We run driverless transport in our own assembly halls and pay for every repair ourselves. We need a low-profile autonomous mobile robot that carries crates on a flat deck between stations.

1. Payload 300 kg. Crates are 600 × 400 mm. The load's centre may lie 100 mm off the deck's middle and 300 mm above it.
2. At most 700 mm wide, 950 mm long and 340 mm high at the deck. It must turn on the spot within a 1.2 m circle.
3. At most 120 kg empty, for our lift table.
4. 1.2 m/s fully loaded, and 5% ramps.
5. An 8-hour shift on one charge, driving loaded about half the time. Our power equipment is 48 V and laid out for 950 W of rated drives and electronics per robot.
6. Smooth concrete with 3 mm of twist under the robot and joints up to 4 mm high; dust, mop splashes, 5 to 35 °C.
7. It backs onto our existing docks. Their two electrodes are 50 mm apart, 86 mm above the floor, and stand 30 mm out from the dock's face.
8. It works among people, without wires or reflectors in the hall. Stopping functions must reach PL d. It must also stop on touch, and anyone at either long side must be able to stop it.
9. Our two fitters must be able to exchange a battery, wheel or motor on site with hand tools. With a flat battery it must still be possible to push it away.
10. 200 robots a year, at no more than €14,000 each. The maker is a sheet-metal and welding shop. No single tool may cost more than €8,000, and there is no labour for hand-fitting.

## Design

## What 400 kg on uneven concrete asks

I allow 90 kg for the robot, but a rough sum of its pieces comes nearer 99 kg, so loads are worked at 400 kg.

- Ramp: 400 × 9.81 × 0.05 = 196 N. Rolling at 2% adds 78 N, and a start at 0.5 m/s² adds 200 N: 474 N in all.
- Stop: at 1.8 m/s² it takes 720 N. At a friction of 0.6 the driven tyres must then carry 1,200 N.
- Empty weight: 90 × 9.81 = 883 N.

The last two figures decide the suspension.

## Choices that shape the layout

| Question | Option | Result |
|---|---|---|
| Steering | One steered drive wheel in the nose, fixed wheels near the tail | With that axle 100 mm ahead of the tail, this body sweeps a 1.48 m circle: too wide |
| | Two steered drive wheels | Fits, but needs four motors: too dear |
| | **Two middle wheels at different speeds** | 1.00 m circle, two motors |
| Tyre load | Wheels and castors rigid on the frame | A 3 mm hollow can unload a tyre |
| | A separate spring on each drive wheel | 1,200 N of spring force exceeds the empty weight and lifts the castors |
| | **Linked arms** | Tyre load grows with payload |
| Scanning | Two safety scanners at the corners | Sees all round, but the price aim rules out a second one |
| | **One scanner in a front slot** | Blind to the rear, so reversing is slow |
| Covers | Injection moulded | A mould for an 800 mm shell breaks the tooling limit |
| | **Thermoformed** | Simple tools; edges must be routed |

## Keeping load on the driven tyres

On each side a rocker carries the drive wheel and rear castor, and a bogie the front castor. The bogie's tail presses on the rocker's toe through a spring.

With castors trailing, the link takes 74/271 of the front pivot's load F. The tyre then carries (107 R + 360 × 0.273 F)/297 = 0.36 R + 0.33 F, where R is the rear pivot's load. The two shares are nearly equal, so it matters little where along the deck the load stands. Each tyre gets about 0.35 × 400 × 9.81/2 = 687 N.

The arms are 10 mm steel, swinging on 16 mm pins in lined bushes that need no grease. The rocker's 3° lets a wheel drop 190 × sin 3° = 10 mm. Two inner castors on soft springs of their own carry little.

## Drive units in a low body

The wheels are 170 mm across. A 3,000 rpm motor through 20:1 gives 150 rpm, or 1.34 m/s; 25:1 would give only 1.07 m/s.

| Per wheel | Needed | Available |
|---|---|---|
| Ramp start | 474 × 0.085/2 = 20 Nm | 1.27 × 20 × 0.92 = 23 Nm rated |
| Turn on the spot, both wheels | about 150 Nm (estimate) | 120 Nm rated, 240 Nm peak; tyre grip 183 Nm |
| Radial load on reducer | 687 N standing, just under 1,000 N in a stop (estimate) | 2,300 N |

Two 400 W motors and a 150 W converter make up the 950 W.

Motors and planetary reducers lie on one line across the robot. The motor tails stand 34 mm apart, so a 30 mm shaft can be drawn out in place. The shaft slides by hand into a keyed clamping hub, whose screw is reached from above through the reducer's flange. Nothing is pressed through the bearings.

## A frame with a slot through its front

The scanner needs a clear view across the nose, so no post can stand there. The front ribs and side frames rise behind the slot and reach forward over it to carry the deck. Below it, sills and cheeks carry the bogie pins.

The frame is 4 mm steel webs on a 6 mm floor plate, located by tabs. Aluminium would save mass that the 120 kg limit doesn't ask for, and steel serves the price.

A flat deck plate of 6 mm aluminium is held by 14 M6 screws. A formed cover hides them, held by six magnets.

## Stopping among people

A stop from full speed takes 1.34²/(2 × 1.8) = 0.50 m. The scanner, four stop buttons (two a side) and a contact-edge bumper all round act on a safety relay, without the computer. The relay also watches both motors' encoders and closes the motor brakes.

Since the scanner can't see the tail, reversing is held to 0.10 m/s and turning on the spot to 0.15 m/s, where the bumper does the stopping. It gives 20 mm.

## Battery, dock and leads

The 48 V, 45 Ah battery sits low behind the axle. At 80% use it gives 1,728 Wh. At an estimated 185 W for the brief's duty that is 9.3 h.

The charging contacts lie 20 mm behind the bumper's lip, so the dock's 30 mm electrodes reach them. Spacers take the dock's push to the tail wall.

Leads pass the webs in grommets, through the large windows or round their edges, and hang in loops at the swinging motors. A filtered fan blows in at the tail and the air leaves at the wheels. At about 35 m³/h, 170 W warm it by 14.5 K at most.

## Pieces, materials, processes

| Pieces | Material | Process, and what it asks |
|---|---|---|
| Floor, webs, lugs | S235 | Laser cut, some bent; tabs locate them, pin holes are reamed after welding |
| Rockers, bogies | S235, 10 mm | Laser cut, tube and castor seat welded on; the rocker's eye is bored after welding |
| Pivot pins | Hardened shaft steel | Turned, ground, chromed |
| Wheel hubs, treads | 6061-T6, TPU | Turned; tread moulded on a knurled ridge, then trued |
| Deck plate | 6061-T6 | Laser cut, countersunk |
| Wheel guards, switchgear tray, partition, lidar plate | 5052-H32 | Laser cut; guards bent |
| Shell, nose, deck cover | ABS | Thermoformed; the nose is separate because the slot is an undercut |
| Light band | ABS, acrylic | Straight bars sawn, curved ones routed |
| Charging block | Acetal | Milled |

Motors, reducers, castors, bumper, battery, scanner, cameras and controls are bought, apart from one interface board.

## Building and repairing it

Weld, machine and coat the frame. Lower in the rockers with their drives, slide the bogies in from the front, and fit pins, links and castors. Then come battery, switchgear and computer, nose, scanner, shell, rear panel and deck.

Every larger repair starts by lifting off the deck cover and unscrewing the deck plate.

- Battery: unplug it, undo the strap's two screws and lift it by its two handles.
- Wheel: take off the shell (six screws) and undo eight screws. The wheel slides out 26 mm and drops through the floor.
- Motor: take out the partition, then undo the clamp screw and four flange screws.

## Check against the brief

| Need | Verdict |
|---|---|
| 300 kg | To be tested. The frame sees an estimated 50 MPa of S235's 235; the fatigue of its welds has still to be worked out. In a stop on a twisted floor a castor sees an estimated 1,160 N of its 1,177 N |
| Crate | Met: mat 541 × 781 mm |
| Load centre 100 mm off, 300 mm high | Level floor only; on ramps an estimated 40 mm: missed there. The outer castors, within 2% of their limit already, must be a stronger type, rated for a stop down a ramp with the load 100 mm off; that case has to be worked out, for tipping too. The larger wheels that the joints ask for also make these castors taller, which may need a higher nose over the front ones |
| Size, circle | Met: 613 × 853 × 305.5 mm; 1.00 m |
| Mass | Met by estimate: 90 to 99 kg; to be weighed |
| Speed, ramp | Met: 1.34 m/s; 20 of 23 Nm |
| 8 h, 48 V, 950 W | Met by calculation; about 6.9 h if it never halts |
| Twist, joints | Twist: to be tested. Joints: by estimate missed from a standstill, as 50 mm castors are small for 4 mm edges. The front two, at some 625 N each, need 2 × 625 × 13.6/21 = 810 N to climb one; with 50 N of rolling that exceeds the tyres' grip of 2 × 687 × 0.6 = 824 N. The stronger castors must have larger wheels too |
| Splashes, heat | To be tested, dust too. In a 35 °C hall the air inside may reach 35 + 14.5 = 49.5 °C; the bought units' ratings must be checked against that. Stops need a friction of about 0.43, or 0.54 down a ramp, so wet patches lengthen them. The scanner's field is therefore set to the length of a loaded stop measured on wet concrete down a 5% ramp, plus the way run before braking starts and the scanner's error, so the robot halts for people farther off. At a ramp's foot its beam, about 130 mm up, meets the floor 130/0.05 = 2,600 mm ahead; if the field comes out that long, ramps are driven more slowly |
| Dock | Met in position: contacts at 86 mm, 50 mm apart; docking accuracy to be tested |
| PL d, stop on touch | PL d isn't shown: each stopping function, from sensor to brakes, has to be calculated to ISO 13849-1. Stop on touch is to be tested. Backing down a ramp at 0.15 m/s, the stop would use an estimated 16.2 mm, and the main switch's lever lies 16.5 mm behind the lip. Reversing is therefore held to 0.10 m/s: braking takes 2.8 mm instead of 0.15²/(2 × 1.8) = 6.3 mm, which on dry concrete leaves at least 3.8 mm before the lever, though docking takes longer. The same stop down a wet ramp is still to be measured |
| Stop from both sides | Met: two buttons a side |
| No wires or reflectors | To be tested: it navigates by scanner and cameras |
| Repairs | Met by layout, though a wheel needs deck and shell off and the robot raised about 140 mm |
| Pushing when flat | Met by layout: any 24 V pack opens the brakes through a rear socket while a hand switch is held; the pushing force is to be tested. On a 5% ramp 196 N against 78 N of rolling could let a loaded robot run away, so the switch doesn't latch: the brakes close when it is let go. It plugs in above the pack's socket on a 2 m lead, and is kept with the pack |
| Tools, €14,000 | Not costed. One scanner, two motors, a welded steel frame and formed covers serve it, but bought units, labour and each forming tool must be priced before release. Whether the covers keep their 0.8 mm gaps without hand-fitting needs a tolerance sum |

The model that follows doesn't yet have the stronger castors with larger wheels; of the hand switch it has only the socket. The castors hold up its release: until they are in and tested, PL d is calculated, and the scanner's field, the slow reversing and the hand switch have been tested too, the robot shouldn't run among your people.

design.py (build123d, millimetres) builds the pieces and their assembly, and ends with product, the parts list, where each made piece names the folder of its shop programs. Its other words: bodies: what moves as one, the first standing still; joins: how the copies of a body hold; joints: a tree, each at 0 in the pose drawn; stops: copies that meet at the end of a range; couples: gears, screws, belts and cables; followers: pushed along until they touch; rolls: how it runs on the floor; springs: their two ends; cables: drawn only; order: each copy with the way it comes from, and how far; show: about six seconds of the product at work; along: threaded on before the wire is fixed; carries: the load of its use; yearly: how many are made in a year; spec: the ratings, loads, sizes and flows of such a product; drives: what moves each axis; tools: tool points with their payload. Part 1 of 4:

FILE: design.py
"""Low-profile autonomous mobile robot for 300 kg. The nose points to -y; the robot's left side is +x."""
from functools import cache
from math import cos, radians, sin, sqrt, tan

from build123d import *


# ---------------------------------------------------------------- outside
WIDTH, LENGTH = 560, 800
BOW_R, CORNER_R = 1200, 70                       # the nose is bowed, the tail is straight
SKIRT_Z, SHELF_Z, NOSE_Z, SLOT_Z, SHELL_Z = 56, 69, 105, 156, 270
DRAFT, SHELL_FOOT = 1, 2                         # the formed walls lean in from a foot 2 proud
SHELL_T, NOSE_T, ROOF_T = 3.6, 2.5, 4            # mean walls after forming
SHELL_EDGE_R, SHELL_INNER_R = 4, 1.5             # the thick sheet fills no sharper top edge
SHELL_RIM, NOSE_RIM = 22, 16                     # flanges under the light band and the roof
SEAM, COVER_GAP = 0.3, 0.8                       # between two bars of the band; beside a routed edge
ROOF_GAP = 3                                     # to the shell's inner face, which no tool forms
ROOF_Z = SLOT_Z - COVER_GAP
SLOPE = 44                                       # the nose's flank, from upright
SLOT_END_Y = -52
VEE_Y, VEE_FLAT, VEE_ANGLE, VEE_R = -299, 39, 40, 90             # back wall of the lidar slot
PROW_Y, PROW_R, FACET_YAW, FACET_LEAN = -387, 65, 18.5, 23       # the two camera facets
CHEEK_X, CHEEK_Y, CHEEK_YAW, CHEEK_LEAN, VALLEY_R = 209, -383, 34.5, 35, 30
WINDOW_X, WINDOW_Z, WINDOW_W, WINDOW_H, WINDOW_T = 78.5, 87, 102, 31, 1.5
WINDOW_LEDGE, WINDOW_PLAY, EYE_PITCH, EYE_D = 3, 0.4, 27, 13
BAND_IN, BAND_T, LENS_T, BAND_H = 6, 15, 10, 20
BAND_HOLE_IN, END_BAND_HOLES, SIDE_BAND_HOLES = 11, (-110, 110), (-220, -80, 80, 220)      # screws from below, from each bar's middle
LENS_HOLE, HANG_PITCH, HANG_HOLE, LUG_NOTCH = 22, 180, 5.5, (30, 28, 4.5)                  # the shell hangs under the side bars
LENS_X, LENS_FRONT_Y, LENS_REAR_Y = 143, -244, 284               # where the corner lights end
BAND_Y = (LENS_FRONT_Y + LENS_REAR_Y) / 2
STRIP_IN, STRIP_T, STRIP_H, STRIP_SHORT = BAND_IN + LENS_T, 6, 12, 6      # LED strips behind them
DECK_Z, DECK_EDGE, DECK_CHAMFER, DECK_COVER_T, FACING_T = 286, 10, 7.5, 2.5, 2
MAGNET_D, MAGNET_PLAY, HAND_SLOT, HAND_SLOT_X = 16, 1, (100, 26), 205      # under the deck's cover
BUMPER_OUT, BUMPER_LIP_Z, BUMPER_LIP_R, BUMPER_NECK = 26.5, 47.5, 3, 2.4
BUMPER_CLIP, BUMPER_UPSTAND, BUMPER_WALL = 3, 5, 1.4      # it clips over the chassis' rim and backs the skirts
STOP_YS, STOP_Z, STOP_HOLE, STOP_D, STOP_OUT, STOP_STROKE = (-242, 270), 231, 22.3, 31, 20, 4
LIDAR_Y, LIDAR_D, LIDAR_BODY, LIDAR_HEAD_H, LIDAR_BODY_H = -332, 43, 60, 46, 46.5
LIDAR_POST = (22, 23.5)                          # behind the head, in its blind sector

# ---------------------------------------------------------------- running gear
AXLE_Y, WHEEL_X, WHEEL_D, WHEEL_W, CROWN = 35, 222, 170, 40, 5
AXLE_Z = WHEEL_D / 2
CASTOR_D, CASTOR_W, TRAIL = 50, 26, 18
CASTOR_H, CASTOR_PLATE, CASTOR_PLATE_T, CASTOR_HOLES, CASTOR_CROWN = 65, 56, 3, 44, 1
OUTER_X, INNER_X, FRONT_Y, INNER_Y, REAR_Y = 229, 151, -317, -143, 314
CASTORS = [(s * x, y) for x, y in ((OUTER_X, FRONT_Y), (INNER_X, INNER_Y), (OUTER_X, REAR_Y)) for s in (1, -1)]      # swivel axes

LOAD_CASTORS, INNER_CASTORS = CASTORS[:2] + CASTORS[4:], CASTORS[2:4]
SPRUNG_H, SPRUNG_TRAVEL, STEM_D, BARREL_D = 135, (-5, 20), 16, 30         # the inner castors ride on springs of their own

# On each side a rocker carries drive wheel and rear castor, and a bogie the front castor. The bogie's tail presses on the rocker's toe through a spring,
# so that the drive wheel takes a like share of both pivots' loads
ROCKER_Y, BOGIE_Y, PIVOT_Z, SWING, BOGIE_SWING = 225, -225, 70, 3, (-4, 2.5)
ARM_T, ARM_LOW, ARM_TIP, ARM_BELLY, ROCKER_TOP, BOGIE_TOP = 10, 48, (60, 76), 20, 98, 92
ARM_X, ARM_PLAY = 185, 2                         # inner face; each side of the bogie's tail in the bulkhead
BOGIE_NECK, BOGIE_THROAT, BOGIE_NAPE_Y, BOGIE_CHIN_Y = (-162, 96), (-150, 74), -95, -78
LINK_Y, LINK_H, TOE_Z, LINK_HOLE = -28, 16, 40, 4.5
SPRING_D, SPRING_WIRE, SPRING_COILS, SPRING_L, SPRING_FREE = 20, 3.5, 10, 64, 67          # 34 N/mm, caged at 100 N: 235 N loaded, 435 N in a stop
CUP_T, SPIGOT_D, SPIGOT_LAND, CUP_THREAD, CORE_PAST = 3, 12, 4, 11, 3
GUIDE_D, GUIDE_SHOULDER_D, GUIDE_THREAD = 6, 10, 7
FOOT_L, FOOT_BORE, FOOT_HOLE, LINK_STROKE = 24, 10, 6.5, 16
TAIL_Z = TOE_Z + LINK_H + 2 * CUP_T + SPRING_L   # underside of the bogie's tail
GUIDE_L = 3 * CUP_T + SPRING_L - FOOT_L
SEAT_T, SEAT_W, SEAT_ROOT = 8, 56, OUTER_X - ARM_X - ARM_T
TUBE_D, TUBE_WALL, TUBE_BORE, END_FLOAT, LEAD_IN = 25, 4, 18, 0.5, 0.5
BUSH_BORE, BUSH_L, BUSH_FLANGE_D, BUSH_FLANGE_T = 16, 17, 24, 1           # ISO 3547 wrapped bush, in an H7 bore
PIN_D, PIN_L, PIN_THREAD, PIN_CORE = BUSH_BORE - 0.05, 80, 12, 15
KEEPER_W, KEEPER_PITCH = 24, 24
PEG_D, PEG_Z, PEG_PLAY, ROCKER_PEG = 13, 76, 2, -77                       # an M8 head before its pivot ends the rocker's swing

# Drive unit, from the robot's middle plane outward along its axle
RATIO = 20
MOTOR_SQ, MOTOR_PCD, PILOT_D, PILOT_H, SHAFT_D = 60, 70, 50, 3, 14        # 60 mm servo flange
ENCODER_L, BRAKE_L, STATOR_L, MOTOR_FLANGE_T = 22, 32, 74, 7
DRIVE_KEY_W, DRIVE_KEY_TO = 5, 9.3               # DIN 6885, 5 x 5 on 14
SHAFT_PLAY = 0.02                                # the h6 shaft slides by hand into the reducer's H7 clamping hub
INPUT_D, INPUT_Z, CLAMP_D, CLAMP_L = 24, 5, 34, 12                        # that hub, and the collar at its mouth
CLAMP_SLIT, CLAMP_BACK, CLAMP_ROOM = 1.5, 5, 1   # the cross slit ends 5 past the axis; room round the collar
CLAMP_X, CLAMP_SEAT, CLAMP_Z = -11, 5, INPUT_Z + CLAMP_L / 2              # its M4 screw lies across the slit, opposite the key
ACCESS_D, CAP_D, CAP_T, CAP_L, CAP_SQUEEZE = 8, 11, 1.5, 6, 0.3           # the driver's way to that screw, and its rubber cap
REDUCER_L, REDUCER_BACK, REDUCER_D, EYE_R = 82, 40, 64, 48                # overall, and behind the rocker, whose eye is bored H7
MOUNT_D, MOUNT_T, MOUNT_PCD = 86, 6, 79          # size 64 mounting flange, eight M4
OUTPUT_D, OUTPUT_H, OUTPUT_PCD, OUTPUT_THREAD = 40, 5, 31.5, 8            # ISO 9409 output flange, eight M5
MOTOR_X = ARM_X - REDUCER_BACK                   # the motors' tails stand 34 apart, and a shaft draws out in 30
OUTPUT_X = MOTOR_X + REDUCER_L
HUB_D, HUB_BORE, HUB_DISH, HUB_HOLE, HUB_PCD = 155, 22, 136, 25, 88
HUB_PILOT, HUB_RECESS_D, HUB_RECESS_H = 3, 48, 6
RIDGE_D, RIDGE_W = 158, 16                       # the knurled ridge locks the tread
ARCH_R, WHEEL_SLOT = WHEEL_D / 2 + 2, (173, 269)                          # a wheel slides out 26 and drops through the floor plate
GUARD_X, GUARD_Z, GUARD_HALF, GUARD_FOOT, GUARD_NOTCH = 171, 185, 90, 20, 72
GUARD_SKIRT_X, GUARD_SKIRT_Z, WHEEL_TRAVEL = 199, 114, 10
GUARD_HOLES = [(GUARD_X - 11, s * 66) for s in (1, -1)]

# ---------------------------------------------------------------- welded chassis
T, BEND_R, FLANGE, FLANGE_HOLE = 4, 4, 30, 20
FLOOR_Z, FLOOR_T = 36, 6                         # some 50 MPa in webs and floor when the load stands on four corner feet
BASE_Z, FRAME_Z = FLOOR_Z + FLOOR_T, 295
TAB_W, PLAY = 20, 0.3                            # tabs locate the webs for welding
SIDE_X, RIB_X, REAR_RIB_X = 252, 100, 178        # inner faces; the cheeks stand in line with the rear ribs
BAY_HALF = 93                                    # drive bay, each way from the axle
CASTOR_WELL, WELL_SHIFT = 92, 2                  # a castor that rises also moves away from its pivot
RIM_T, RIM_H, RIM_LAND, RIM_GAP = 6, 12, 4, 1    # flat bar on edge round the floor plate: it backs the bumper and bridges the castors' wells
BEAM_Y, BEAM_Z, SILL_Z, ARM_Z = -278, 98, 88, 162
CHEEK_END_Y, CHEEK_Z, REAR_RIB_Z, POST_W = -188, 90, 211, 44
CROSS_Y, CROSS_Z, TAIL_Y = -296, 230, 374
RIB_TIP_Y, RIB_THROAT_Y, SIDE_THROAT_Y, SIDE_KNEE, SIDE_TAIL_Y = -368, -215, -85, (-106, 125), 250
SIDE_TABS, RIB_TABS, REAR_RIB_TABS, CHEEK_TABS = (-180, -75, 185), (-225, -85), (185, 235), (-230,)
BULKHEAD_TABS, BEAM_TABS, TAIL_TABS = (-140, -55, 55, 140), (-150, 150), (-130, 130)
BAY_WINDOW, UPPER_WINDOW = (-80, 80, 62, 160), (195, 265)
BULKHEAD_SCREWS, REAR_BULKHEAD_SCREWS, CROSS_SCREWS, TAIL_SCREWS = (-220, -70, 70, 220), (-70, 70), (-220, -50, 50, 220), (-130, 130)
CROSS_MAGNET_X, BULKHEAD_MAGNET_X, TAIL_MAGNET_X = 135, 145, 60
DECK_PLATE_T, DECK_PLATE_IN, DECK_NUT_HOLE = 6, 9.5, 8.7
EARTH_AT, EARTH_STUD = (-150, 60), (-110, 95)    # on the deck, on the floor plate
LUG_W, LUG_L, LUG_TAB, LUG_HOLE = 20, 16, 10, 9
DECK_LUG_Y, DECK_LUG_L, DECK_LUG_W, DECK_LUG_HOLE = 176, 28, 24, 16
LIDAR_LUG_W, LIDAR_LUG_TAB, JACK_Y, JACK_GAP = 50, 30, 20, 2              # four jack screws level the scan within 2 degrees
STRAP_BAR = (8, 24)
HANGER_LUG_L, HANGER_LUG_HOLE, HANGER_HOLE, BOSS_H = 22, 12, 7, 15        # the nose floats 1.5 each way until its screws are tight
HANGER_Z = ROOF_Z + ROOF_T + BOSS_H + T
CASTOR_LUG_W, CASTOR_LUG_TAB, CASTOR_LUG_AT = 60, 40, INNER_X - RIB_X - T
TRAY_Z, TRAY_LUG_YS, PARTITION_LUG_X, HANGER_Y = 174, (-245, -109), 120, -190
SHELL_LUG_YS = [BAND_Y + k * HANG_PITCH for k in (-1, 0, 1)]
LIDAR_TOP = SLOT_Z - 2.5 + LIDAR_BODY_H
WAY_D, WAY_Z, TRUNK_X, SIDE_WAY_X, RIB_WAY_Y = 50, 250, 55, 205, -110      # grommeted cable ways
BEAM_WAY_X, BEAM_WAY_Z, BEAM_WAY_D = 21, 70, 30
STOP_NOTCH_W = 30                                # the shell lifts off with its stop buttons

# ---------------------------------------------------------------- equipment
SHEET, SHEET_R = 2, 2
BATTERY, BATTERY_Y, TRAY_LIP = (344, 176, 220), 251, 20
LEDGE_W, LEDGE_Z, BATTERY_EDGE = 42, 160, 2      # its sockets stand on a step along its back
LEDGE_Y = (BATTERY[1] - LEDGE_W) / 2
GRIP_X, GRIP_Y, GRIP_WELL, GRIP_D = 140, -5, (44, 90, 30), 10
STRAP_Z, STRAP_W, STRAP_LIP, PAD_T = BASE_Z + SHEET + BATTERY[2] + 7, 40, 14, 10       # the pad is squeezed by 30%
SIDE_PAD, SIDE_PAD_Z, SIDE_PAD_PITCH, PAD_LEAD = (4, 25, 130), 75, 110, 60        # upright guides with a bevelled top leave the battery 2 each side
PLUG_AT, PLUG = (-116, LEDGE_Y), (37, 48, 16)    # SB50
SERVO, SERVO_AT, SERVO_HOLES = (150, 96, 34), (0, -135), (140, 70)
CONVERTER, CONVERTER_AT, CONVERTER_HOLES = (96, 50, 30), (-32, -225), (86, 34)
SPEAKER, SPEAKER_AT, SPEAKER_HOLES, CONE_D = (66, 66, 28), (60, -232), (56, 56), 38
PARTITION, TRAY, TRAY_Y = (270, 182), (194, 170), -177
TRAY_NOTCH, PARTITION_WAY, PARTITION_WAY_D = (156, 30), (28, -68), 30
COMPUTER, COMPUTER_AT, COMPUTER_HOLES = (126, 146, 50), (-68, 0), (100, 100)     # VESA 100
ROUTER, ROUTER_AT, ROUTER_HOLES = (70, 60, 26), (92, 45), (50, 40)
BOARD, BOARD_AT, BOARD_HOLES, STANDOFF_L = (84, 70, 1.6), (88, -38), (76, 62), 8
RAIL, RAIL_SCREW_X = (180, 35, 7.5), 70          # EN 60715 top-hat rail
CONTACTOR, DIODES, TERMINALS, RELAY = (36, 84, 64), (12, 60, 44), (30, 60, 44), (45, 84, 78)
CONTACTOR_XS, DIODES_X, TERMINALS_X, RELAY_X = (-64, -27), -2, 20, 58.5
RESISTOR, RESISTOR_AT, RESISTOR_HOLES = (56, 18, 14), (-45, -108), 46
BRAKING_AT = (-45, -22)
CAMERA, CAMERA_HOLES, CAMERA_BACK = (90, 25, 24), 45, 4
BRACKET_W, BRACKET_H, BRACKET_FOOT, BRACKET_HOLES = 64, 50, 46, (20, 36)
LIDAR_HOLES, LIDAR_PLATE_T, LIDAR_SOCKET = 44, 4, (24, 16, 14)
STOP_BACKING, END_CLAMP, END_CLAMP_X = (90, 56), (5.2, 48, 32), 85
PANEL_W, PANEL_Y, PANEL_HOLES = 350, 399, [(s * 167, z) for s in (1, -1) for z in (72, 142)]
REAR_EYE_Z, BUTTON_X, BUTTON_ZS, BUTTON_HOLE, BUTTON_L = 132, 82, (130, 84), 19, 30
BUTTONS = [(-s * BUTTON_X, z) for s in (1, -1) for z in BUTTON_ZS]        # power and reset on the robot's left, brake release and rescue socket on its right
FAN_X, FAN_Z, FAN, FAN_BORE, FAN_HOLES, FILTER_T = 128, 106, (60, 60, 25), 56, (50, 50), 5       # the main switch mirrors the fan
BREAKER, BREAKER_HOLES, LEVER = (50, 50, 60), (38, 48), (26, 20)
BLOCK, BLOCK_Z, BLOCK_HOLES = (120, 36, 12), 86, 108
BLOCK_WINDOW, BLOCK_SUNK = (92, 32, 4), 7.5      # the block is let through the panel, so that its contacts lie behind the bumper's give
POST_PITCH, POST_SINK_D, POST_SINK = 24, 8, 2.5  # four spacers behind the block take the dock's push to the tail wall
CONTACT, CONTACT_X, CONTACT_HOLES = (40, 24, 3), 25, 26
SLEEVE_L, SLEEVE_HOLE = 15, 10                   # each lead is clamped to its contact metal on metal, clear of the block
ANTENNA, ANTENNA_AT = (50, 22, 3), (180, -335)
# Sockets of the interface board, from its middle
BOARD_PORTS = {"supply": (-24, -28), "can 1": (-8, -28), "can 2": (8, -28), "button": (24, -28),
               "light 1": (-24, 28), "light 2": (-8, 28), "light 3": (8, 28), "light 4": (24, 28)}
BOARD_PLUG_H, BOARD_CORNER = 9, 3

LOW, HIGH = (Align.CENTER, Align.CENTER, Align.MIN), (Align.CENTER, Align.CENTER, Align.MAX)
HALF = WIDTH / 2
SIDES = (1, -1)


# ================================================================ shared outlines
def slant(angle):
    return tan(radians(angle))


def grid(size, at=(0, 0)):
    """The four corners of a hole pattern."""
    return [(at[0] + a * size[0] / 2, at[1] + b * size[1] / 2) for a in SIDES for b in SIDES]


def bolt_circle(pcd, count):
    """Evenly spaced holes that straddle the centre lines."""
    return [(pcd / 2 * cos(radians(a)), pcd / 2 * sin(radians(a))) for a in ((k + 0.5) * 360 / count for k in range(count))]


def proud(z):
    """How far the white walls stand outside the nominal plan at that height."""
    return SHELL_FOOT - (z - SKIRT_Z) * slant(DRAFT)


def plan(out=0.0, z=0.0):
    """The body's outline from above, grown by out."""
    with BuildSketch(Plane.XY.offset(z)) as outline:
        with Locations((0, LENGTH / 2 + out)):
            Rectangle(WIDTH + 2 * out, LENGTH + 100, align=(Align.CENTER, Align.MAX))
        with Locations((0, BOW_R - LENGTH / 2)):
            Circle(BOW_R + out, mode=Mode.INTERSECT)
        fillet(outline.vertices(), CORNER_R + out)
    return outline.sketch


def bow_y(x, inset):
    """How far forward the bow lies at x, so far inside the outline."""
    return BOW_R - LENGTH / 2 - sqrt((BOW_R - inset) ** 2 - x ** 2)


def edging(inset, width):
    """A band of that width all round the body, from above."""
    with BuildSketch() as band:
        add(plan(-inset))
        add(plan(-inset - width), mode=Mode.SUBTRACT)
    return band.sketch


def vee(inset, z, back):
    """The column behind the lidar slot from above: a blunt V that rounds into the sides."""
    out = proud(z) - inset
    side, front = HALF + out - SEAM, VEE_Y - out
    flat = VEE_FLAT + out * slant(VEE_ANGLE / 2)
    knee = front + (side - flat) * slant(VEE_ANGLE)
    with BuildSketch(Plane.XY.offset(z)) as outline:
        Polygon((flat, front), (side, knee), (side, back), (-side, back), (-side, knee), (-flat, front), align=None)
        fillet(outline.vertices().group_by(Axis.Y)[1], VEE_R + out)
    return outline.sketch


def pocket(inset, z):
    """The W-shaped recess in the nose at that height."""
    rise = z - SHELF_Z
    prow = PROW_Y + (rise * slant(FACET_LEAN) + inset / cos(radians(FACET_LEAN))) / cos(radians(FACET_YAW))
    cheek = CHEEK_Y + (rise * slant(CHEEK_LEAN) + inset / cos(radians(CHEEK_LEAN))) / cos(radians(CHEEK_YAW))
    up, down = slant(FACET_YAW), slant(CHEEK_YAW)
    x = (cheek - prow + CHEEK_X * down) / (up + down)
    valley, end, far = prow + x * up, cheek - (HALF - CHEEK_X) * down, -LENGTH / 2 - 60
    with BuildSketch(Plane.XY.offset(z)) as outline:
        Polygon((0, prow), (-x, valley), (-HALF, end), (-HALF, far), (HALF, far), (HALF, end), (x, valley), align=None)
        fillet(outline.vertices().group_by(Axis.Y)[-1], VALLEY_R + inset)
        fillet(outline.vertices().filter_by_position(Axis.X, -1, 1), PROW_R - inset)
    return outline.sketch


def facet(side):
    """The plane of a camera window: origin in its middle, z looking out."""
    yaw, lean = radians(FACET_YAW), radians(FACET_LEAN)
    y = PROW_Y + WINDOW_X * tan(yaw) + (WINDOW_Z - SHELF_Z) * tan(lean) / cos(yaw)
    return Plane((side * WINDOW_X, y, WINDOW_Z), (cos(yaw), side * sin(yaw), 0),
                 (side * sin(yaw) * cos(lean), -cos(yaw) * cos(lean), sin(lean)))


def stop_seat(side, y):
    """The shell's outer face at a stop button, z looking out."""
    lean = radians(DRAFT)
    return Plane((side * (HALF + proud(STOP_Z)), y, STOP_Z), (0, 1, 0), (side * cos(lean), 0, sin(lean)))


def shell_body(inset, bottom):
    """The form of the main shell; with an inset, the room inside it."""
    with BuildPart() as body:
        extrude(plan(proud(bottom) - inset, bottom), SHELL_Z - inset - bottom, taper=DRAFT)
        fillet(body.edges().group_by(Axis.Z)[-1], SHELL_INNER_R if inset else SHELL_EDGE_R)
    return body.part


def nose_body(inset, bottom, back):
    """The form of the nose with the slot's back wall; with an inset, the room inside it."""
    with BuildPart() as flank:
        foot = proud(SHELF_Z) + (SHELF_Z - bottom) * slant(SLOPE) - inset / cos(radians(SLOPE))
        extrude(plan(foot, bottom), NOSE_Z - inset - bottom, taper=SLOPE)
    with BuildPart() as body:
        extrude(plan(proud(bottom) - inset, bottom), NOSE_Z - bottom, taper=DRAFT)
        add(flank.part, mode=Mode.INTERSECT)
        loft([pocket(inset, SHELF_Z - inset), pocket(inset, NOSE_Z + 1)], ruled=True, mode=Mode.SUBTRACT)
        extrude(vee(inset, bottom, back + 20), ROOF_Z - inset - bottom, taper=DRAFT)
        split(bisect_by=Plane.XZ.offset(-back), keep=Keep.TOP)
        if inset:                                # the sheet rounds off inside, over the foot of the back wall
            level = body.edges().filter_by_position(Axis.Z, NOSE_Z - inset - 0.01, NOSE_Z - inset + 0.01)
            fillet([e for e in level if e.center().Y > VEE_Y - 5 and abs(e.center().X) < HALF / 1.5], inset + 0.5)
    return body.part


def deck_body(inset, bottom):
    """The form of the deck's cover; with an inset, the room inside it."""
    edge = DECK_Z + DECK_EDGE - inset * slant(22.5)
    with BuildPart() as body:
        extrude(plan((edge - bottom) * slant(DRAFT) - inset, bottom), edge - bottom, taper=DRAFT)
        extrude(plan(-inset, edge), DECK_Z + DECK_EDGE + DECK_CHAMFER - inset - edge, taper=45)
    return body.part


# ================================================================ covers
FRONT_LENS_HOLES = [(LENS_X + LENS_HOLE, bow_y(LENS_X + LENS_HOLE, BAND_HOLE_IN)), (HALF - BAND_HOLE_IN, LENS_FRONT_Y - LENS_HOLE)]
REAR_LENS_HOLES = [(LENS_X + LENS_HOLE, LENGTH / 2 - BAND_HOLE_IN), (HALF - BAND_HOLE_IN, LENS_REAR_Y + LENS_HOLE)]
FRONT_BAND_HOLES = [(x, bow_y(x, BAND_HOLE_IN)) for x in END_BAND_HOLES]
BAND_SCREWS = ([(s * x, y) for s in SIDES for x, y in FRONT_LENS_HOLES + REAR_LENS_HOLES + [(HALF - BAND_HOLE_IN, BAND_Y + at) for at in SIDE_BAND_HOLES]]
               + FRONT_BAND_HOLES + [(x, LENGTH / 2 - BAND_HOLE_IN) for x in END_BAND_HOLES])
HANG_HOLES = [(y - BAND_Y, SIDE_X + T + LUG_HOLE - HALF) for y in SHELL_LUG_YS]
SIDE_BAND_L, REAR_BAND_L = LENS_REAR_Y - LENS_FRONT_Y - 2 * SEAM, 2 * (LENS_X - SEAM)


def shell_opening():
    """The top opening, with a notch round each of the chassis' lugs."""
    with BuildSketch() as opening:
        add(plan(-SHELL_RIM))
        with Locations(*[(s * (HALF - SHELL_RIM), y) for s in SIDES for y in SHELL_LUG_YS]):
            RectangleRounded(*LUG_NOTCH)
    return opening.sketch


def make_shell():
    """Formed in a hollow tool, then routed. Its tooled top face is screwed up against the band, so that nothing depends on its wall."""
    with BuildPart() as shell:
        add(shell_body(0, SKIRT_Z))
        add(shell_body(SHELL_T, SKIRT_Z - 1), mode=Mode.SUBTRACT)
        with BuildSketch(Plane.XY.offset(SHELL_Z + 1)):
            add(shell_opening())
        extrude(amount=-10, mode=Mode.SUBTRACT)
        with Locations((0, SLOT_END_Y, SLOT_Z)):
            Box(WIDTH + 20, LENGTH, SLOT_Z, align=(Align.CENTER, Align.MAX, Align.MAX), mode=Mode.SUBTRACT)
        with Locations((0, LENGTH / 2, SLOT_Z)):     # notch for the rear panel
            Box(PANEL_W + 2 * COVER_GAP, 20, SLOT_Z, align=HIGH, mode=Mode.SUBTRACT)
        with Locations(*[stop_seat(s, y) for s in SIDES for y in STOP_YS]):
            Cylinder(STOP_HOLE / 2, 10, mode=Mode.SUBTRACT)
        with Locations(*[(x, y, SHELL_Z) for x, y in BAND_SCREWS]):
            Hole(2.25, SHELL_T + 1)
    return shell.part


def make_nose():
    """Formed apart from the shell, since the slot is an undercut."""
    with BuildPart() as nose:
        add(nose_body(0, SKIRT_Z, SLOT_END_Y - COVER_GAP))
        add(nose_body(NOSE_T, SKIRT_Z - 1, SLOT_END_Y + 10), mode=Mode.SUBTRACT)
        extrude(vee(NOSE_RIM, ROOF_Z + 1, 0), -10, mode=Mode.SUBTRACT)
        for side in SIDES:
            with BuildSketch(facet(side).offset(1)):
                SlotOverall(WINDOW_W + WINDOW_PLAY, WINDOW_H + WINDOW_PLAY)
            extrude(amount=-1 - WINDOW_T, mode=Mode.SUBTRACT)
            with BuildSketch(facet(side)):
                SlotOverall(WINDOW_W - 2 * WINDOW_LEDGE, WINDOW_H - 2 * WINDOW_LEDGE)
            extrude(amount=-NOSE_T - 1, mode=Mode.SUBTRACT)
    return nose.part


def make_slot_roof():
    with BuildPart() as roof:
        extrude(plan(proud(ROOF_Z) - SHELL_T - ROOF_GAP), ROOF_T)
        split(bisect_by=Plane.XZ.offset(-SIDE_THROAT_Y + 3), keep=Keep.TOP)
        extrude(vee(NOSE_RIM, ROOF_Z + 1, 0), -ROOF_Z - 2, mode=Mode.SUBTRACT)
        with BuildSketch():
            with Locations((0, LIDAR_Y)):
                RectangleRounded(LIDAR_BODY + 4, LIDAR_BODY + 4, 8)
        extrude(amount=ROOF_T, mode=Mode.SUBTRACT)
        with Locations(*[Plane((x, y, 0), z_dir=(0, 0, -1)) for x, y in HANGERS]):      # for the bosses' screws
            CounterSinkHole(2.25, 4.5, counter_sink_angle=90)
    return roof.part


def make_camera_window():
    with BuildPart() as window:
        with BuildSketch():
            SlotOverall(WINDOW_W, WINDOW_H)
            with GridLocations(EYE_PITCH, 1, 3, 1):
                Circle(EYE_D / 2 + 0.05, mode=Mode.SUBTRACT)
        extrude(amount=WINDOW_T)
    return window.part


def make_filter():
    with BuildPart() as glass:
        Cylinder(EYE_D / 2, WINDOW_T, align=LOW)
    return glass.part


def corner_strip(front, inset, thickness, height, short=0, threads=()):
    """A bar round the left front or rear corner; turned over, it fits the right one."""
    start = (LENS_X + short, LENS_FRONT_Y - short if front else LENS_REAR_Y + short)
    with BuildPart() as strip:
        with BuildSketch():
            add(edging(inset, thickness))
            with Locations(start):
                Rectangle(HALF, HALF, align=(Align.MIN, Align.MAX if front else Align.MIN), mode=Mode.INTERSECT)
            for at in threads:
                with Locations(at):
                    Circle(2, mode=Mode.SUBTRACT)    # M4
        extrude(amount=height / 2, both=True)
    return strip.part


def make_front_lens():
    """Light-diffusing acrylic."""
    return corner_strip(True, BAND_IN, LENS_T, BAND_H, threads=FRONT_LENS_HOLES)


def make_rear_lens():
    return corner_strip(False, BAND_IN, LENS_T, BAND_H, threads=REAR_LENS_HOLES)


def make_front_light():
    return corner_strip(True, STRIP_IN, STRIP_T, STRIP_H, STRIP_SHORT)


def make_rear_light():
    return corner_strip(False, STRIP_IN, STRIP_T, STRIP_H, STRIP_SHORT)


def make_front_band():
    with BuildPart() as band:
        with BuildSketch():
            add(edging(BAND_IN, BAND_T))
            Rectangle(REAR_BAND_L, LENGTH, align=(Align.CENTER, Align.MAX), mode=Mode.INTERSECT)
            with Locations(*FRONT_BAND_HOLES):
                Circle(2, mode=Mode.SUBTRACT)        # M4
        extrude(amount=BAND_H)
    return band.part


def straight_band(length, threads, holes=()):
    """A bar along x; the body's outline is at y = 0."""
    with BuildPart() as band:
        with BuildSketch():
            with Locations((0, -BAND_IN - BAND_T / 2)):
                Rectangle(length, BAND_T)
            with Locations(*[(x, -BAND_HOLE_IN) for x in threads]):
                Circle(2, mode=Mode.SUBTRACT)        # M4
            for at in holes:
                with Locations(at):
                    Circle(HANG_HOLE / 2, mode=Mode.SUBTRACT)
        extrude(amount=BAND_H)
    return band.part


def make_side_band():
    """Lies on three lugs of the chassis, and carries the shell."""
    return straight_band(SIDE_BAND_L, SIDE_BAND_HOLES, HANG_HOLES)


def make_rear_band():
    return straight_band(REAR_BAND_L, END_BAND_HOLES)


def make_deck_cover():
    """Lies on the plate and hides its screws. Six magnets under it reach through the plate to the chassis, and leave it room to grow with heat."""
    with BuildPart() as cover:
        add(deck_body(0, DECK_Z))
        add(deck_body(DECK_COVER_T, DECK_Z - 1), mode=Mode.SUBTRACT)
    return cover.part


def make_deck_facing():
    """A non-slip mat, stuck to the cover all over."""
    with BuildPart() as facing:
        extrude(plan(-DECK_CHAMFER - FACING_T), FACING_T)
    return facing.part


def make_deck_plate():
    """Carries the load to the chassis."""
    with BuildPart() as plate:
        extrude(plan(-DECK_PLATE_IN), DECK_PLATE_T)
        with BuildSketch():
            with Locations(*MAGNETS):
                Circle((MAGNET_D + MAGNET_PLAY) / 2)
            with Locations(*[(s * HAND_SLOT_X, 0) for s in SIDES]):
                SlotOverall(*HAND_SLOT, rotation=90)
        extrude(amount=DECK_PLATE_T, mode=Mode.SUBTRACT)
        with Locations(*[(x, y, DECK_PLATE_T) for x, y in DECK_SCREWS]):
            CounterSinkHole(3.3, 6.75, counter_sink_angle=90)
        with Locations((*EARTH_AT, DECK_PLATE_T)):
            Hole(2)
    return plate.part


def make_bumper():
    """A contact edge: one length of hollow EPDM extrusion, clipped and glued over the rim. The switch runs in its bead, and the lip behind folds by 20."""
    bead, neck, top = BUMPER_OUT - BUMPER_LIP_R, sqrt(BUMPER_LIP_R ** 2 - BUMPER_NECK ** 2), BASE_Z + RIM_H
    foot, ledge, back, crest = SHELL_FOOT + 1.5, SKIRT_Z - COVER_GAP, -RIM_T - BUMPER_CLIP, SKIRT_Z + BUMPER_UPSTAND
    under, above = ((bead - neck, BUMPER_LIP_Z + s * BUMPER_NECK) for s in (-1, 1))
    heel, flank = (5.5, BASE_Z + 1), (11, SKIRT_Z - 4.5)
    with BuildPart() as bumper:
        with BuildSketch(Plane((HALF, 0, 0), (1, 0, 0), (0, -1, 0))):
            with BuildLine():
                Polyline((foot, SKIRT_Z), (foot - 1, ledge), (-RIM_T, ledge), (back + 1, crest), (back, crest), (back, top - 4), (-RIM_T, top - 3),
                         (-RIM_T, top), (0, top), (0, FLOOR_Z), (foot, FLOOR_Z), heel, under)
                ThreePointArc(under, (BUMPER_OUT, BUMPER_LIP_Z), above)
                Line(above, flank)
                ThreePointArc(flank, (6.5, SKIRT_Z - 3), (foot, SKIRT_Z))
            make_face()
            Polygon((heel[0] - 2, heel[1] + BUMPER_WALL), (under[0], under[1] + BUMPER_WALL), (above[0], above[1] - BUMPER_WALL),
                    (heel[0] - 2, flank[1] - 0.3), align=None, mode=Mode.SUBTRACT)
        sweep(path=plan().face().outer_wire())
    return bumper.part


# ================================================================ chassis
FRONT_WALL_Y, REAR_WALL_Y = AXLE_Y - BAY_HALF, AXLE_Y + BAY_HALF
DECK_TOP = DECK_Z + DECK_EDGE + DECK_CHAMFER
CROSS_ROW, FRONT_ROW, REAR_ROW, TAIL_ROW = CROSS_Y + FLANGE_HOLE, FRONT_WALL_Y - FLANGE_HOLE, REAR_WALL_Y + FLANGE_HOLE, TAIL_Y - FLANGE_HOLE
DECK_SCREWS = ([(x, y) for y, xs in ((CROSS_ROW, CROSS_SCREWS), (FRONT_ROW, BULKHEAD_SCREWS), (REAR_ROW, REAR_BULKHEAD_SCREWS), (TAIL_ROW, TAIL_SCREWS)) for x in xs]
               + [(s * (SIDE_X - DECK_LUG_HOLE), DECK_LUG_Y) for s in SIDES])
MAGNETS = [(s * x, y) for x, y in ((CROSS_MAGNET_X, CROSS_ROW), (BULKHEAD_MAGNET_X, FRONT_ROW), (TAIL_MAGNET_X, TAIL_ROW)) for s in SIDES]
SHELL_SCREWS = [(s * (SIDE_X + T + LUG_HOLE), y) for s in SIDES for y in SHELL_LUG_YS]
TRAY_SCREWS = [(s * (RIB_X - LUG_HOLE), y) for s in SIDES for y in TRAY_LUG_YS]
PARTITION_SCREWS = grid((2 * PARTITION_LUG_X, 2 * (BAY_HALF - LUG_HOLE)), (0, AXLE_Y))
LIDAR_SCREWS = [(s * (RIB_X - LUG_HOLE), LIDAR_Y) for s in SIDES]
JACKS = grid((2 * (RIB_X - LUG_HOLE), 2 * JACK_Y))
STRAP_SCREWS = [(s * (REAR_RIB_X + T / 2), BATTERY_Y) for s in SIDES]
GUARD_SCREWS = [(s * x, AXLE_Y + y) for s in SIDES for x, y in GUARD_HOLES]
TRAY_NUTS = [(s * RAIL_SCREW_X, TRAY_Y) for s in SIDES] + [(RESISTOR_AT[0] + s * RESISTOR_HOLES / 2, RESISTOR_AT[1]) for s in SIDES]
PIVOT_YS = (ROCKER_Y, BOGIE_Y)
BLOCK_POSTS, PANEL_POSTS = (grid((BLOCK_HOLES, POST_PITCH), (0, z)) for z in (0, BLOCK_Z))
HANGERS = [(s * x, y) for s in SIDES for x, y in ((RIB_X + T + HANGER_LUG_HOLE, LIDAR_Y), (SIDE_X - HANGER_LUG_HOLE, HANGER_Y))]
LINKS = [(s * (ARM_X + ARM_T / 2), LINK_Y) for s in SIDES]
DRIVE_PLACES = [Location((0, AXLE_Y, 0), (0, 0, turn)) for turn in (0, 180)]


def bracket_place(side):
    """A camera bracket's heel on the floor plate: x along the facet, y inward."""
    lean, back = radians(FACET_LEAN), CAMERA_BACK + CAMERA[2]
    inward = back / cos(lean) - (WINDOW_Z - BASE_Z) * tan(lean)
    middle = facet(side).origin
    return Location((middle.X, middle.Y, BASE_Z), (0, 0, side * FACET_YAW)) * Pos(0, inward, 0)


BRACKET_SCREWS = [tuple((bracket_place(s) * Pos(a * BRACKET_HOLES[0], BRACKET_HOLES[1], 0)).position)[:2] for s in SIDES for a in SIDES]
FLOOR_UNIT_SCREWS = (grid(SERVO_HOLES, SERVO_AT) + grid(CONVERTER_HOLES, CONVERTER_AT) + grid(SPEAKER_HOLES, SPEAKER_AT)
                     + [(BRAKING_AT[0] + s * RESISTOR_HOLES / 2, BRAKING_AT[1]) for s in SIDES])
FLOOR_THREADS = FLOOR_UNIT_SCREWS + BRACKET_SCREWS + GUARD_SCREWS + [EARTH_STUD]


def make_floor_plate():
    along = [(s * (x + T / 2), y) for s in SIDES for x, ys in ((SIDE_X, SIDE_TABS), (RIB_X, RIB_TABS), (REAR_RIB_X, REAR_RIB_TABS + CHEEK_TABS)) for y in ys]
    across = [(x, y) for y, xs in ((FRONT_WALL_Y - T / 2, BULKHEAD_TABS), (REAR_WALL_Y + T / 2, BULKHEAD_TABS),
                                   (BEAM_Y + T / 2, BEAM_TABS), (TAIL_Y - T / 2, TAIL_TABS)) for x in xs]
    with BuildPart() as floor:
        extrude(plan(), FLOOR_T)
        with BuildSketch():
            with Locations(*[(x, y + WELL_SHIFT * (1 if y > 0 else -1)) for x, y in LOAD_CASTORS], *INNER_CASTORS):
                Circle(CASTOR_WELL / 2)
            add(plan(-RIM_LAND), mode=Mode.INTERSECT)
            with Locations(*[(s * sum(WHEEL_SLOT) / 2, AXLE_Y) for s in SIDES]):
                RectangleRounded(WHEEL_SLOT[1] - WHEEL_SLOT[0], 2 * ARCH_R, 6)
            with Locations(*along):
                Rectangle(T + PLAY, TAB_W + PLAY)
            with Locations(*across):
                Rectangle(TAB_W + PLAY, T + PLAY)
            with Locations(SPEAKER_AT):              # the speaker's cone looks down through it
                Circle(CONE_D / 2)
            with Locations(*FLOOR_THREADS):
                Circle(2)                            # M4
        extrude(amount=FLOOR_T, mode=Mode.SUBTRACT)
    return floor.part


def make_rim():
    """The left half; turned over, it is the right one. It is stitched to the floor plate, and welded throughout beside the castors' wells."""
    with BuildPart() as rim:
        extrude(edging(0, RIM_T), RIM_H / 2, both=True)
        split(bisect_by=Plane.YZ.offset(RIM_GAP / 2))
    return rim.part


def web(outline, tabs=(), windows=(), holes=(), lugs=(), slots=(), stops=()):
    """An upright plate of the chassis, with its height as y. Windows are (from, to, low, high), holes (at, height, diameter), lugs (at, top, tab),
    slots (at, from, to, width) with round ends, and stops (at, from, to, width) the windows that end an arm's swing."""
    with BuildSketch() as sketch:
        Polygon(*outline, align=None)
        for at in tabs:
            with Locations((at, BASE_Z + 1)):
                Rectangle(TAB_W, T + 0.5, align=(Align.CENTER, Align.MAX))
        for a, b, low, high in windows:
            with Locations(((a + b) / 2, (low + high) / 2)):
                RectangleRounded(abs(b - a), high - low, 10, mode=Mode.SUBTRACT)
        for at, height, d in holes:
            with Locations((at, height)):
                Circle(d / 2, mode=Mode.SUBTRACT)
        for at, top, tab in lugs:
            with Locations((at, top - T / 2)):
                Rectangle(tab + PLAY, T + PLAY, mode=Mode.SUBTRACT)
        for at, low, high, width in slots:
            with Locations((at, (low + high) / 2)):
                SlotCenterToCenter(high - low, width, rotation=90, mode=Mode.SUBTRACT)
        for at, low, high, width in stops:
            with Locations((at, (low + high) / 2)):
                RectangleRounded(width, high - low, ARM_PLAY, mode=Mode.SUBTRACT)
    return sketch.sketch


def make_side_frame():
    """A C that opens toward the lidar slot: the sill carries the bogie's pin, the arm the deck. It arches over the drive wheel."""
    knee_y, knee_z = SIDE_KNEE
    outline = [(BEAM_Y + T, BASE_Z), (SIDE_TAIL_Y, BASE_Z), (SIDE_TAIL_Y, FRAME_Z), (CROSS_Y, FRAME_Z), (CROSS_Y, ARM_Z + 30), (CROSS_Y + 30, ARM_Z),
               (SIDE_THROAT_Y - 3, ARM_Z), (SIDE_THROAT_Y, ARM_Z - 3), (SIDE_THROAT_Y, knee_z + SIDE_THROAT_Y - knee_y), (knee_y, knee_z),
               (knee_y, SILL_Z + 4), (knee_y - 4, SILL_Z), (BEAM_Y + T, SILL_Z)]
    holes = [(y - ahead, PIVOT_Z, d) for y in PIVOT_YS for ahead, d in ((0, BUSH_BORE), (KEEPER_PITCH, 6))]
    lugs = [(y, SHELL_Z, LUG_TAB) for y in SHELL_LUG_YS] + [(HANGER_Y, HANGER_Z, LUG_TAB), (DECK_LUG_Y, FRAME_Z, LUG_TAB)]
    slots = [(AXLE_Y, 0, AXLE_Z, 2 * ARCH_R), (STOP_YS[0], STOP_Z, FRAME_Z, STOP_NOTCH_W)]
    with BuildPart() as frame:
        extrude(web(outline, SIDE_TABS, [(160, 220, 110, 230)], holes, lugs, slots), T)
    return frame.part


def make_front_rib():
    """Rises inside the slot's column and reaches forward over the lidar."""
    back, under, gap = FRONT_WALL_Y - T, FRAME_Z - T - BEND_R - 1, PLAY / 2
    outline = [(BEAM_Y + T, BASE_Z), (back, BASE_Z), (back, under), (back - FLANGE, under), (back - FLANGE, FRAME_Z),
               (CROSS_Y + FLANGE + T, FRAME_Z), (CROSS_Y + FLANGE + T, under), (CROSS_Y + T + gap, under), (CROSS_Y + T + gap, CROSS_Z),
               (CROSS_Y - gap, CROSS_Z), (CROSS_Y - gap, FRAME_Z), (RIB_TIP_Y, FRAME_Z), (RIB_TIP_Y, ARM_Z + 15), (RIB_TIP_Y + 15, ARM_Z),
               (RIB_THROAT_Y - 3, ARM_Z), (RIB_THROAT_Y, ARM_Z - 3), (RIB_THROAT_Y, BEAM_Z + 3), (RIB_THROAT_Y - 3, BEAM_Z), (BEAM_Y + T, BEAM_Z)]
    lugs = [(y, TRAY_Z, LUG_TAB) for y in TRAY_LUG_YS] + [(LIDAR_Y, HANGER_Z, LUG_TAB), (LIDAR_Y, LIDAR_TOP - JACK_GAP, LIDAR_LUG_TAB), (INNER_Y, SPRUNG_H + T, CASTOR_LUG_TAB)]
    with BuildPart() as rib:
        extrude(web(outline, RIB_TABS, holes=[(RIB_WAY_Y, WAY_Z, WAY_D)], lugs=lugs), T)
    return rib.part

def make_rear_rib():
    """Carries the inner end of the rocker's pin; its post takes the battery's strap."""
    back, seat, rise = TAIL_Y - T, STRAP_Z - T, STRAP_Z - REAR_RIB_Z
    a, b = (BATTERY_Y + s * (STRAP_BAR[1] + PLAY) / 2 for s in (-1, 1))
    fore, aft = (BATTERY_Y + s * POST_W / 2 for s in (-1, 1))
    outline = [(REAR_WALL_Y, BASE_Z), (back, BASE_Z), (back, REAR_RIB_Z), (aft + rise / 4, REAR_RIB_Z), (aft, STRAP_Z), (b, STRAP_Z), (b, seat),
               (a, seat), (a, STRAP_Z), (fore, STRAP_Z), (fore - rise / 4, REAR_RIB_Z), (REAR_WALL_Y, REAR_RIB_Z)]
    reach = PEG_D / 2 - ROCKER_PEG * sin(radians(SWING))
    with BuildPart() as rib:
        extrude(web(outline, REAR_RIB_TABS, [(BATTERY_Y - 35, BATTERY_Y + 35, 110, 185)], [(ROCKER_Y, PIVOT_Z, BUSH_BORE)], slots=[(BATTERY_Y, seat - 3, STRAP_Z, 10)],
                    stops=[(ROCKER_Y + ROCKER_PEG, PEG_Z - reach, PEG_Z + reach, PEG_D + 2 * PEG_PLAY)]), T)
    return rib.part


def make_cheek():
    """Carries the inner end of the bogie's pin."""
    outline = [(BEAM_Y + T, BASE_Z), (CHEEK_END_Y, BASE_Z), (CHEEK_END_Y, CHEEK_Z - 5), (CHEEK_END_Y - 5, CHEEK_Z), (BEAM_Y + T, CHEEK_Z)]
    with BuildPart() as cheek:
        extrude(web(outline, CHEEK_TABS, holes=[(BOGIE_Y, PIVOT_Z, BUSH_BORE)]), T)
    return cheek.part


def make_front_beam():
    end = REAR_RIB_X + T
    outline = [(-end, BASE_Z), (end, BASE_Z), (end, CHEEK_Z), (end - 20, BEAM_Z), (20 - end, BEAM_Z), (-end, CHEEK_Z)]
    with BuildPart() as beam:
        extrude(web(outline, BEAM_TABS, holes=[(BEAM_WAY_X, BEAM_WAY_Z, BEAM_WAY_D)]), T)
    return beam.part


def flanged(half, bottom, screws, **cuts):
    """A cross wall whose top is bent over toward +z, with holes for the deck's clinch nuts."""
    bend = FRAME_Z - T - BEND_R
    with BuildPart() as wall:
        extrude(web([(-half, bottom), (half, bottom), (half, bend), (-half, bend)], **cuts), T)
        with BuildSketch(Plane.YZ):
            with Locations((bend, T + BEND_R)):
                Circle(T + BEND_R)
                Circle(BEND_R, mode=Mode.SUBTRACT)
                Rectangle(FLANGE, FLANGE, align=(Align.MIN, Align.MAX), mode=Mode.INTERSECT)
            with Locations((FRAME_Z, FLANGE)):
                Rectangle(T, FLANGE - T - BEND_R, align=Align.MAX)
        extrude(amount=half, both=True)
        with BuildSketch(Plane.XZ.offset(-FRAME_Z)):
            with Locations(*[(x, FLANGE_HOLE) for x in screws]):
                Circle(DECK_NUT_HOLE / 2)
        extrude(amount=T, mode=Mode.SUBTRACT)
    return wall.part


PARTITION_LUGS = [(s * PARTITION_LUG_X, TRAY_Z, LUG_TAB) for s in SIDES]
UPPER_WINDOWS = [(s * 20, s * 150, *UPPER_WINDOW) for s in SIDES]


def make_bulkhead():
    """The bogies' tails pass through it, and the ends of their slots stop their swing."""
    low, high = (PIVOT_Z + (z - PIVOT_Z) / cos(radians(a)) + (FRONT_WALL_Y - BOGIE_Y) * slant(a) for z, a in zip((TAIL_Z, TAIL_Z + LINK_H), BOGIE_SWING))
    return flanged(SIDE_X, BASE_Z, BULKHEAD_SCREWS, tabs=BULKHEAD_TABS, windows=[BAY_WINDOW, (-80, 10, *UPPER_WINDOW)], lugs=PARTITION_LUGS,
                   holes=[(x, WAY_Z, WAY_D) for x in (TRUNK_X, SIDE_WAY_X, -SIDE_WAY_X)], stops=[(x, low, high, ARM_T + 2 * ARM_PLAY) for x, _ in LINKS])


def make_rear_bulkhead():
    """Stands between the rear ribs, so that the rockers go in from above."""
    return flanged(REAR_RIB_X, BASE_Z, REAR_BULKHEAD_SCREWS, tabs=BULKHEAD_TABS, windows=[BAY_WINDOW] + UPPER_WINDOWS, lugs=PARTITION_LUGS)


def make_cross_member():
    return flanged(SIDE_X, CROSS_Z, CROSS_SCREWS)


def make_tail_wall():
    return flanged(REAR_RIB_X + T, BASE_Z, TAIL_SCREWS, tabs=TAIL_TABS, windows=[(-38, 38, 62, 113)] + [(s * 70, s * 160, 62, 150) for s in SIDES] + UPPER_WINDOWS,
                   holes=[(x, z, 4) for x, z in PANEL_HOLES + PANEL_POSTS] + [(s * CAMERA_HOLES / 2, REAR_EYE_Z, 3.4) for s in SIDES])


def lug(hole, length=LUG_L, width=LUG_W, tab=LUG_TAB, at=((LUG_HOLE, 0),)):
    """Its tab is welded into a web; z = 0 is its top."""
    with BuildPart() as part:
        with BuildSketch() as sketch:
            Rectangle(length, width, align=(Align.MIN, Align.CENTER))
            fillet(sketch.vertices().group_by(Axis.X)[-1], 5)
            Rectangle(T - 0.5, tab, align=(Align.MAX, Align.CENTER))
            with Locations(*at):
                Circle(hole / 2, mode=Mode.SUBTRACT)
        extrude(amount=-T)
    return part.part


def make_tapped_lug():
    return lug(4)


def make_hanger_lug():
    return lug(HANGER_HOLE, HANGER_LUG_L, at=[(HANGER_LUG_HOLE, 0)])


CASTOR_LUG_HOLES = grid((CASTOR_HOLES, CASTOR_HOLES), (CASTOR_LUG_AT, 0))


def make_castor_lug():
    """Takes an inner castor's four M5 screws."""
    return lug(5, CASTOR_LUG_AT + CASTOR_LUG_W / 2, CASTOR_LUG_W, CASTOR_LUG_TAB, CASTOR_LUG_HOLES)


def make_lidar_lug():
    return lug(4, width=LIDAR_LUG_W, tab=LIDAR_LUG_TAB)


def make_deck_lug():
    return lug(DECK_NUT_HOLE, DECK_LUG_L, DECK_LUG_W, at=[(DECK_LUG_HOLE, 0)])


def make_strap_bar():
    """Lies in the top of a rear rib, and takes the strap's M4 screw."""
    return flat_plate(STRAP_BAR, T, [([(0, 0)], 4)], 1)


def channel(length, width, lip):
    """Thin sheet along x with both long edges turned up."""
    with BuildPart() as part:
        with BuildSketch(Plane.YZ) as section:
            with Locations((0, lip)):
                RectangleRounded(width, 2 * lip, SHEET + SHEET_R)
                RectangleRounded(width - 2 * SHEET, 2 * (lip - SHEET), SHEET_R, mode=Mode.SUBTRACT)
            Rectangle(width, lip, align=(Align.CENTER, Align.MIN), mode=Mode.INTERSECT)
        extrude(amount=length / 2, both=True)
    return part.part


def make_battery_tray():
    return channel(BATTERY[0] - 20, BATTERY[1] + 2 * SHEET + 3, TRAY_LIP)


def make_battery_strap():
    with BuildPart() as strap:
        add(channel(2 * (REAR_RIB_X + T + 5), STRAP_W, STRAP_LIP))
        with Locations(*[(x, 0, SHEET) for x, _ in STRAP_SCREWS]):
            Hole(2.25)
    return strap.part


def make_strap_pad():
    with BuildPart() as pad:
        Box(2 * GRIP_X - GRIP_WELL[0] - 6, STRAP_W - 10, PAD_T, align=HIGH)
    return pad.part


def make_side_pad():
    """Its back, toward +x, is glued to a rear rib; the bevel leads the battery in."""
    t, lead = SIDE_PAD[0] / 2, SIDE_PAD[0] / 2 * slant(PAD_LEAD)
    with BuildPart() as pad:
        with BuildSketch(Plane.XZ):
            Polygon((-t, 0), (t, 0), (t, SIDE_PAD[2] + lead), (-t, SIDE_PAD[2] - lead), align=None)
        extrude(amount=SIDE_PAD[1] / 2, both=True)
    return pad.part


def flat_plate(size, thickness, holes, corner=6):
    """A plate with round corners; holes are (places, diameter)."""
    with BuildPart() as plate:
        with BuildSketch():
            RectangleRounded(*size[:2], corner)
            for places, d in holes:
                with Locations(*places):
                    Circle(d / 2, mode=Mode.SUBTRACT)
        extrude(amount=thickness)
    return plate.part


def make_partition():
    return flat_plate(PARTITION, SHEET, [([(x, y - AXLE_Y) for x, y in PARTITION_SCREWS], 4.5), (grid(BOARD_HOLES, BOARD_AT), 4.2),
                                         ([PARTITION_WAY], PARTITION_WAY_D),
                                         (grid(COMPUTER_HOLES, COMPUTER_AT) + grid(ROUTER_HOLES, ROUTER_AT), 4.5)])


def make_switchgear_tray():
    with BuildPart() as tray:
        add(flat_plate(TRAY, SHEET, [([(x, y - TRAY_Y) for x, y in TRAY_SCREWS], 4.5), ([(x, y - TRAY_Y) for x, y in TRAY_NUTS], 5.4)]))
        with BuildSketch():                          # the leads go down through this notch
            with Locations((0, -TRAY[1] / 2)):
                RectangleRounded(TRAY_NOTCH[0], 2 * TRAY_NOTCH[1], 8)
        extrude(amount=SHEET, mode=Mode.SUBTRACT)
    return tray.part


def make_stop_backing():
    """Spreads a blow on the stop button over the shell."""
    return flat_plate(STOP_BACKING, SHEET, [([(0, 0)], STOP_HOLE + 0.2)])


def make_lidar_plate():
    """Stands on four M4 jack screws; a screw between each pair draws it down."""
    return flat_plate((TRAY[0] + 4, LIDAR_BODY - 4), LIDAR_PLATE_T,
                      [([(x, 0) for x, _ in LIDAR_SCREWS], 4.5), (JACKS, 4), (grid((LIDAR_HOLES, LIDAR_HOLES)), 3.4), ([(0, 0)], 32)])


def make_camera_bracket():
    lean = radians(FACET_LEAN)
    tip = (BRACKET_H * sin(lean), BRACKET_H * cos(lean))
    heel = (SHEET / cos(lean) + SHEET * tan(lean), SHEET)
    with BuildPart() as bracket:
        with BuildSketch(Plane.YZ) as section:
            Polygon((0, 0), (BRACKET_FOOT, 0), (BRACKET_FOOT, SHEET), heel, (tip[0] + SHEET * cos(lean), tip[1] - SHEET * sin(lean)), tip, align=None)
            fillet(section.vertices().sort_by_distance((*heel, 0))[0], SHEET_R)
            fillet(section.vertices().sort_by_distance((0, 0, 0))[0], SHEET_R + SHEET)
        extrude(amount=BRACKET_W / 2, both=True)
        with Locations(*[(s * BRACKET_HOLES[0], BRACKET_HOLES[1], SHEET) for s in SIDES]):
            Hole(2.25, SHEET)
        with Locations(bracket_place(1).inverse() * facet(1).offset(-CAMERA_BACK - CAMERA[2]).location):
            with GridLocations(CAMERA_HOLES, 1, 2, 1):
                Hole(1.7, SHEET)
    return bracket.part


FAN_SCREWS, BREAKER_SCREWS = grid(FAN_HOLES, (-FAN_X, FAN_Z)), grid(BREAKER_HOLES, (FAN_X, FAN_Z))


def make_rear_panel():
    """x across, y the height above the floor."""
    with BuildPart() as panel:
        with BuildSketch():
            with Locations((0, (SKIRT_Z + SLOT_Z) / 2)):
                RectangleRounded(PANEL_W, SLOT_Z - SKIRT_Z - 2 * COVER_GAP, 2)
            with Locations(*PANEL_HOLES, *PANEL_POSTS, *FAN_SCREWS):
                Circle(2.25, mode=Mode.SUBTRACT)
            with Locations((-FAN_X, FAN_Z)):
                Circle(FAN_BORE / 2, mode=Mode.SUBTRACT)
            with Locations((FAN_X, FAN_Z)):
                RectangleRounded(LEVER[0] + 1, LEVER[1] + 1, 1, mode=Mode.SUBTRACT)
            with Locations(*BREAKER_SCREWS):
                Circle(1.7, mode=Mode.SUBTRACT)
            with Locations((0, REAR_EYE_Z)):
                SlotOverall(WINDOW_W - 2 * WINDOW_LEDGE, WINDOW_H - 2 * WINDOW_LEDGE, mode=Mode.SUBTRACT)
            with Locations((0, BLOCK_Z)):
                RectangleRounded(*BLOCK_WINDOW, mode=Mode.SUBTRACT)
            with Locations(*BUTTONS):
                Circle(BUTTON_HOLE / 2 + 0.1, mode=Mode.SUBTRACT)
        extrude(amount=SHEET)
    return panel.part


CONTACT_SCREWS = [(s * CONTACT_X + a * CONTACT_HOLES / 2, 0) for s in SIDES for a in SIDES]
CONTACT_SEAT, CONTACT_POCKET = BLOCK[2] - CONTACT[2] + 1, (CONTACT[0] + 0.4, CONTACT[1] + 0.4, 4.2)
CONTACT_STUDS, STUD_SEAT = [(s * CONTACT_X, 0) for s in SIDES], CONTACT_SEAT - SLEEVE_L
BLOCK_SPIGOT = (BLOCK_WINDOW[0] - COVER_GAP, BLOCK_WINDOW[1] - COVER_GAP, BLOCK_WINDOW[2])


def make_charging_block():
    """Its flange lies on the rear panel, and its spigot lines the panel's window."""
    with BuildPart() as block:
        with BuildSketch():
            RectangleRounded(*BLOCK_SPIGOT)
        extrude(amount=BLOCK_SUNK)
        with Locations((0, 0, BLOCK_SUNK)):
            Box(*BLOCK[:2], BLOCK[2] - BLOCK_SUNK, align=LOW)
        with BuildSketch(Plane.XY.offset(CONTACT_SEAT)):
            with GridLocations(2 * CONTACT_X, 1, 2, 1):
                RectangleRounded(*CONTACT_POCKET)
        extrude(amount=CONTACT[2], mode=Mode.SUBTRACT)
        with Locations(*[(x, y, BLOCK[2]) for x, y in CONTACT_SCREWS]):
            Hole(2.25)
        with Locations(*[(x, y, BLOCK[2]) for x, y in CONTACT_STUDS]):
            Hole(SLEEVE_HOLE / 2)
        with Locations(*[(x, y, BLOCK[2]) for x, y in BLOCK_POSTS]):
            CounterBoreHole(2.25, POST_SINK_D / 2, POST_SINK)
    return block.part


def make_charging_contact():
    with BuildPart() as contact:
        add(flat_plate(CONTACT, CONTACT[2], [], 4))
        with Locations((0, 0, CONTACT[2])), GridLocations(CONTACT_HOLES / 2, 1, 3, 1):
            CounterSinkHole(2.25, 4.5, counter_sink_angle=90)
    return contact.part


def make_interface_board():
    return flat_plate(BOARD, BOARD[2], [(grid(BOARD_HOLES), 3.2)], BOARD_CORNER)


# ================================================================ running gear
def turned(*profile):
    """A round piece from its half section, as (radius, z)."""
    with BuildPart() as part:
        with BuildSketch(Plane.XZ):
            Polygon(*profile, align=None)
        revolve(axis=Axis.Z)
    return part.part


def ring(bore, outside, height):
    return turned((bore / 2, 0), (outside / 2, 0), (outside / 2, height), (bore / 2, height))


FLANGE_BOLTS, MOUNT_BOLTS, OUTPUT_BOLTS = bolt_circle(MOTOR_PCD, 4), bolt_circle(MOUNT_PCD, 8), bolt_circle(OUTPUT_PCD, 8)
TUBE_X = REAR_RIB_X + T + END_FLOAT + BUSH_FLANGE_T
TUBE_L = SIDE_X - END_FLOAT - BUSH_FLANGE_T - TUBE_X
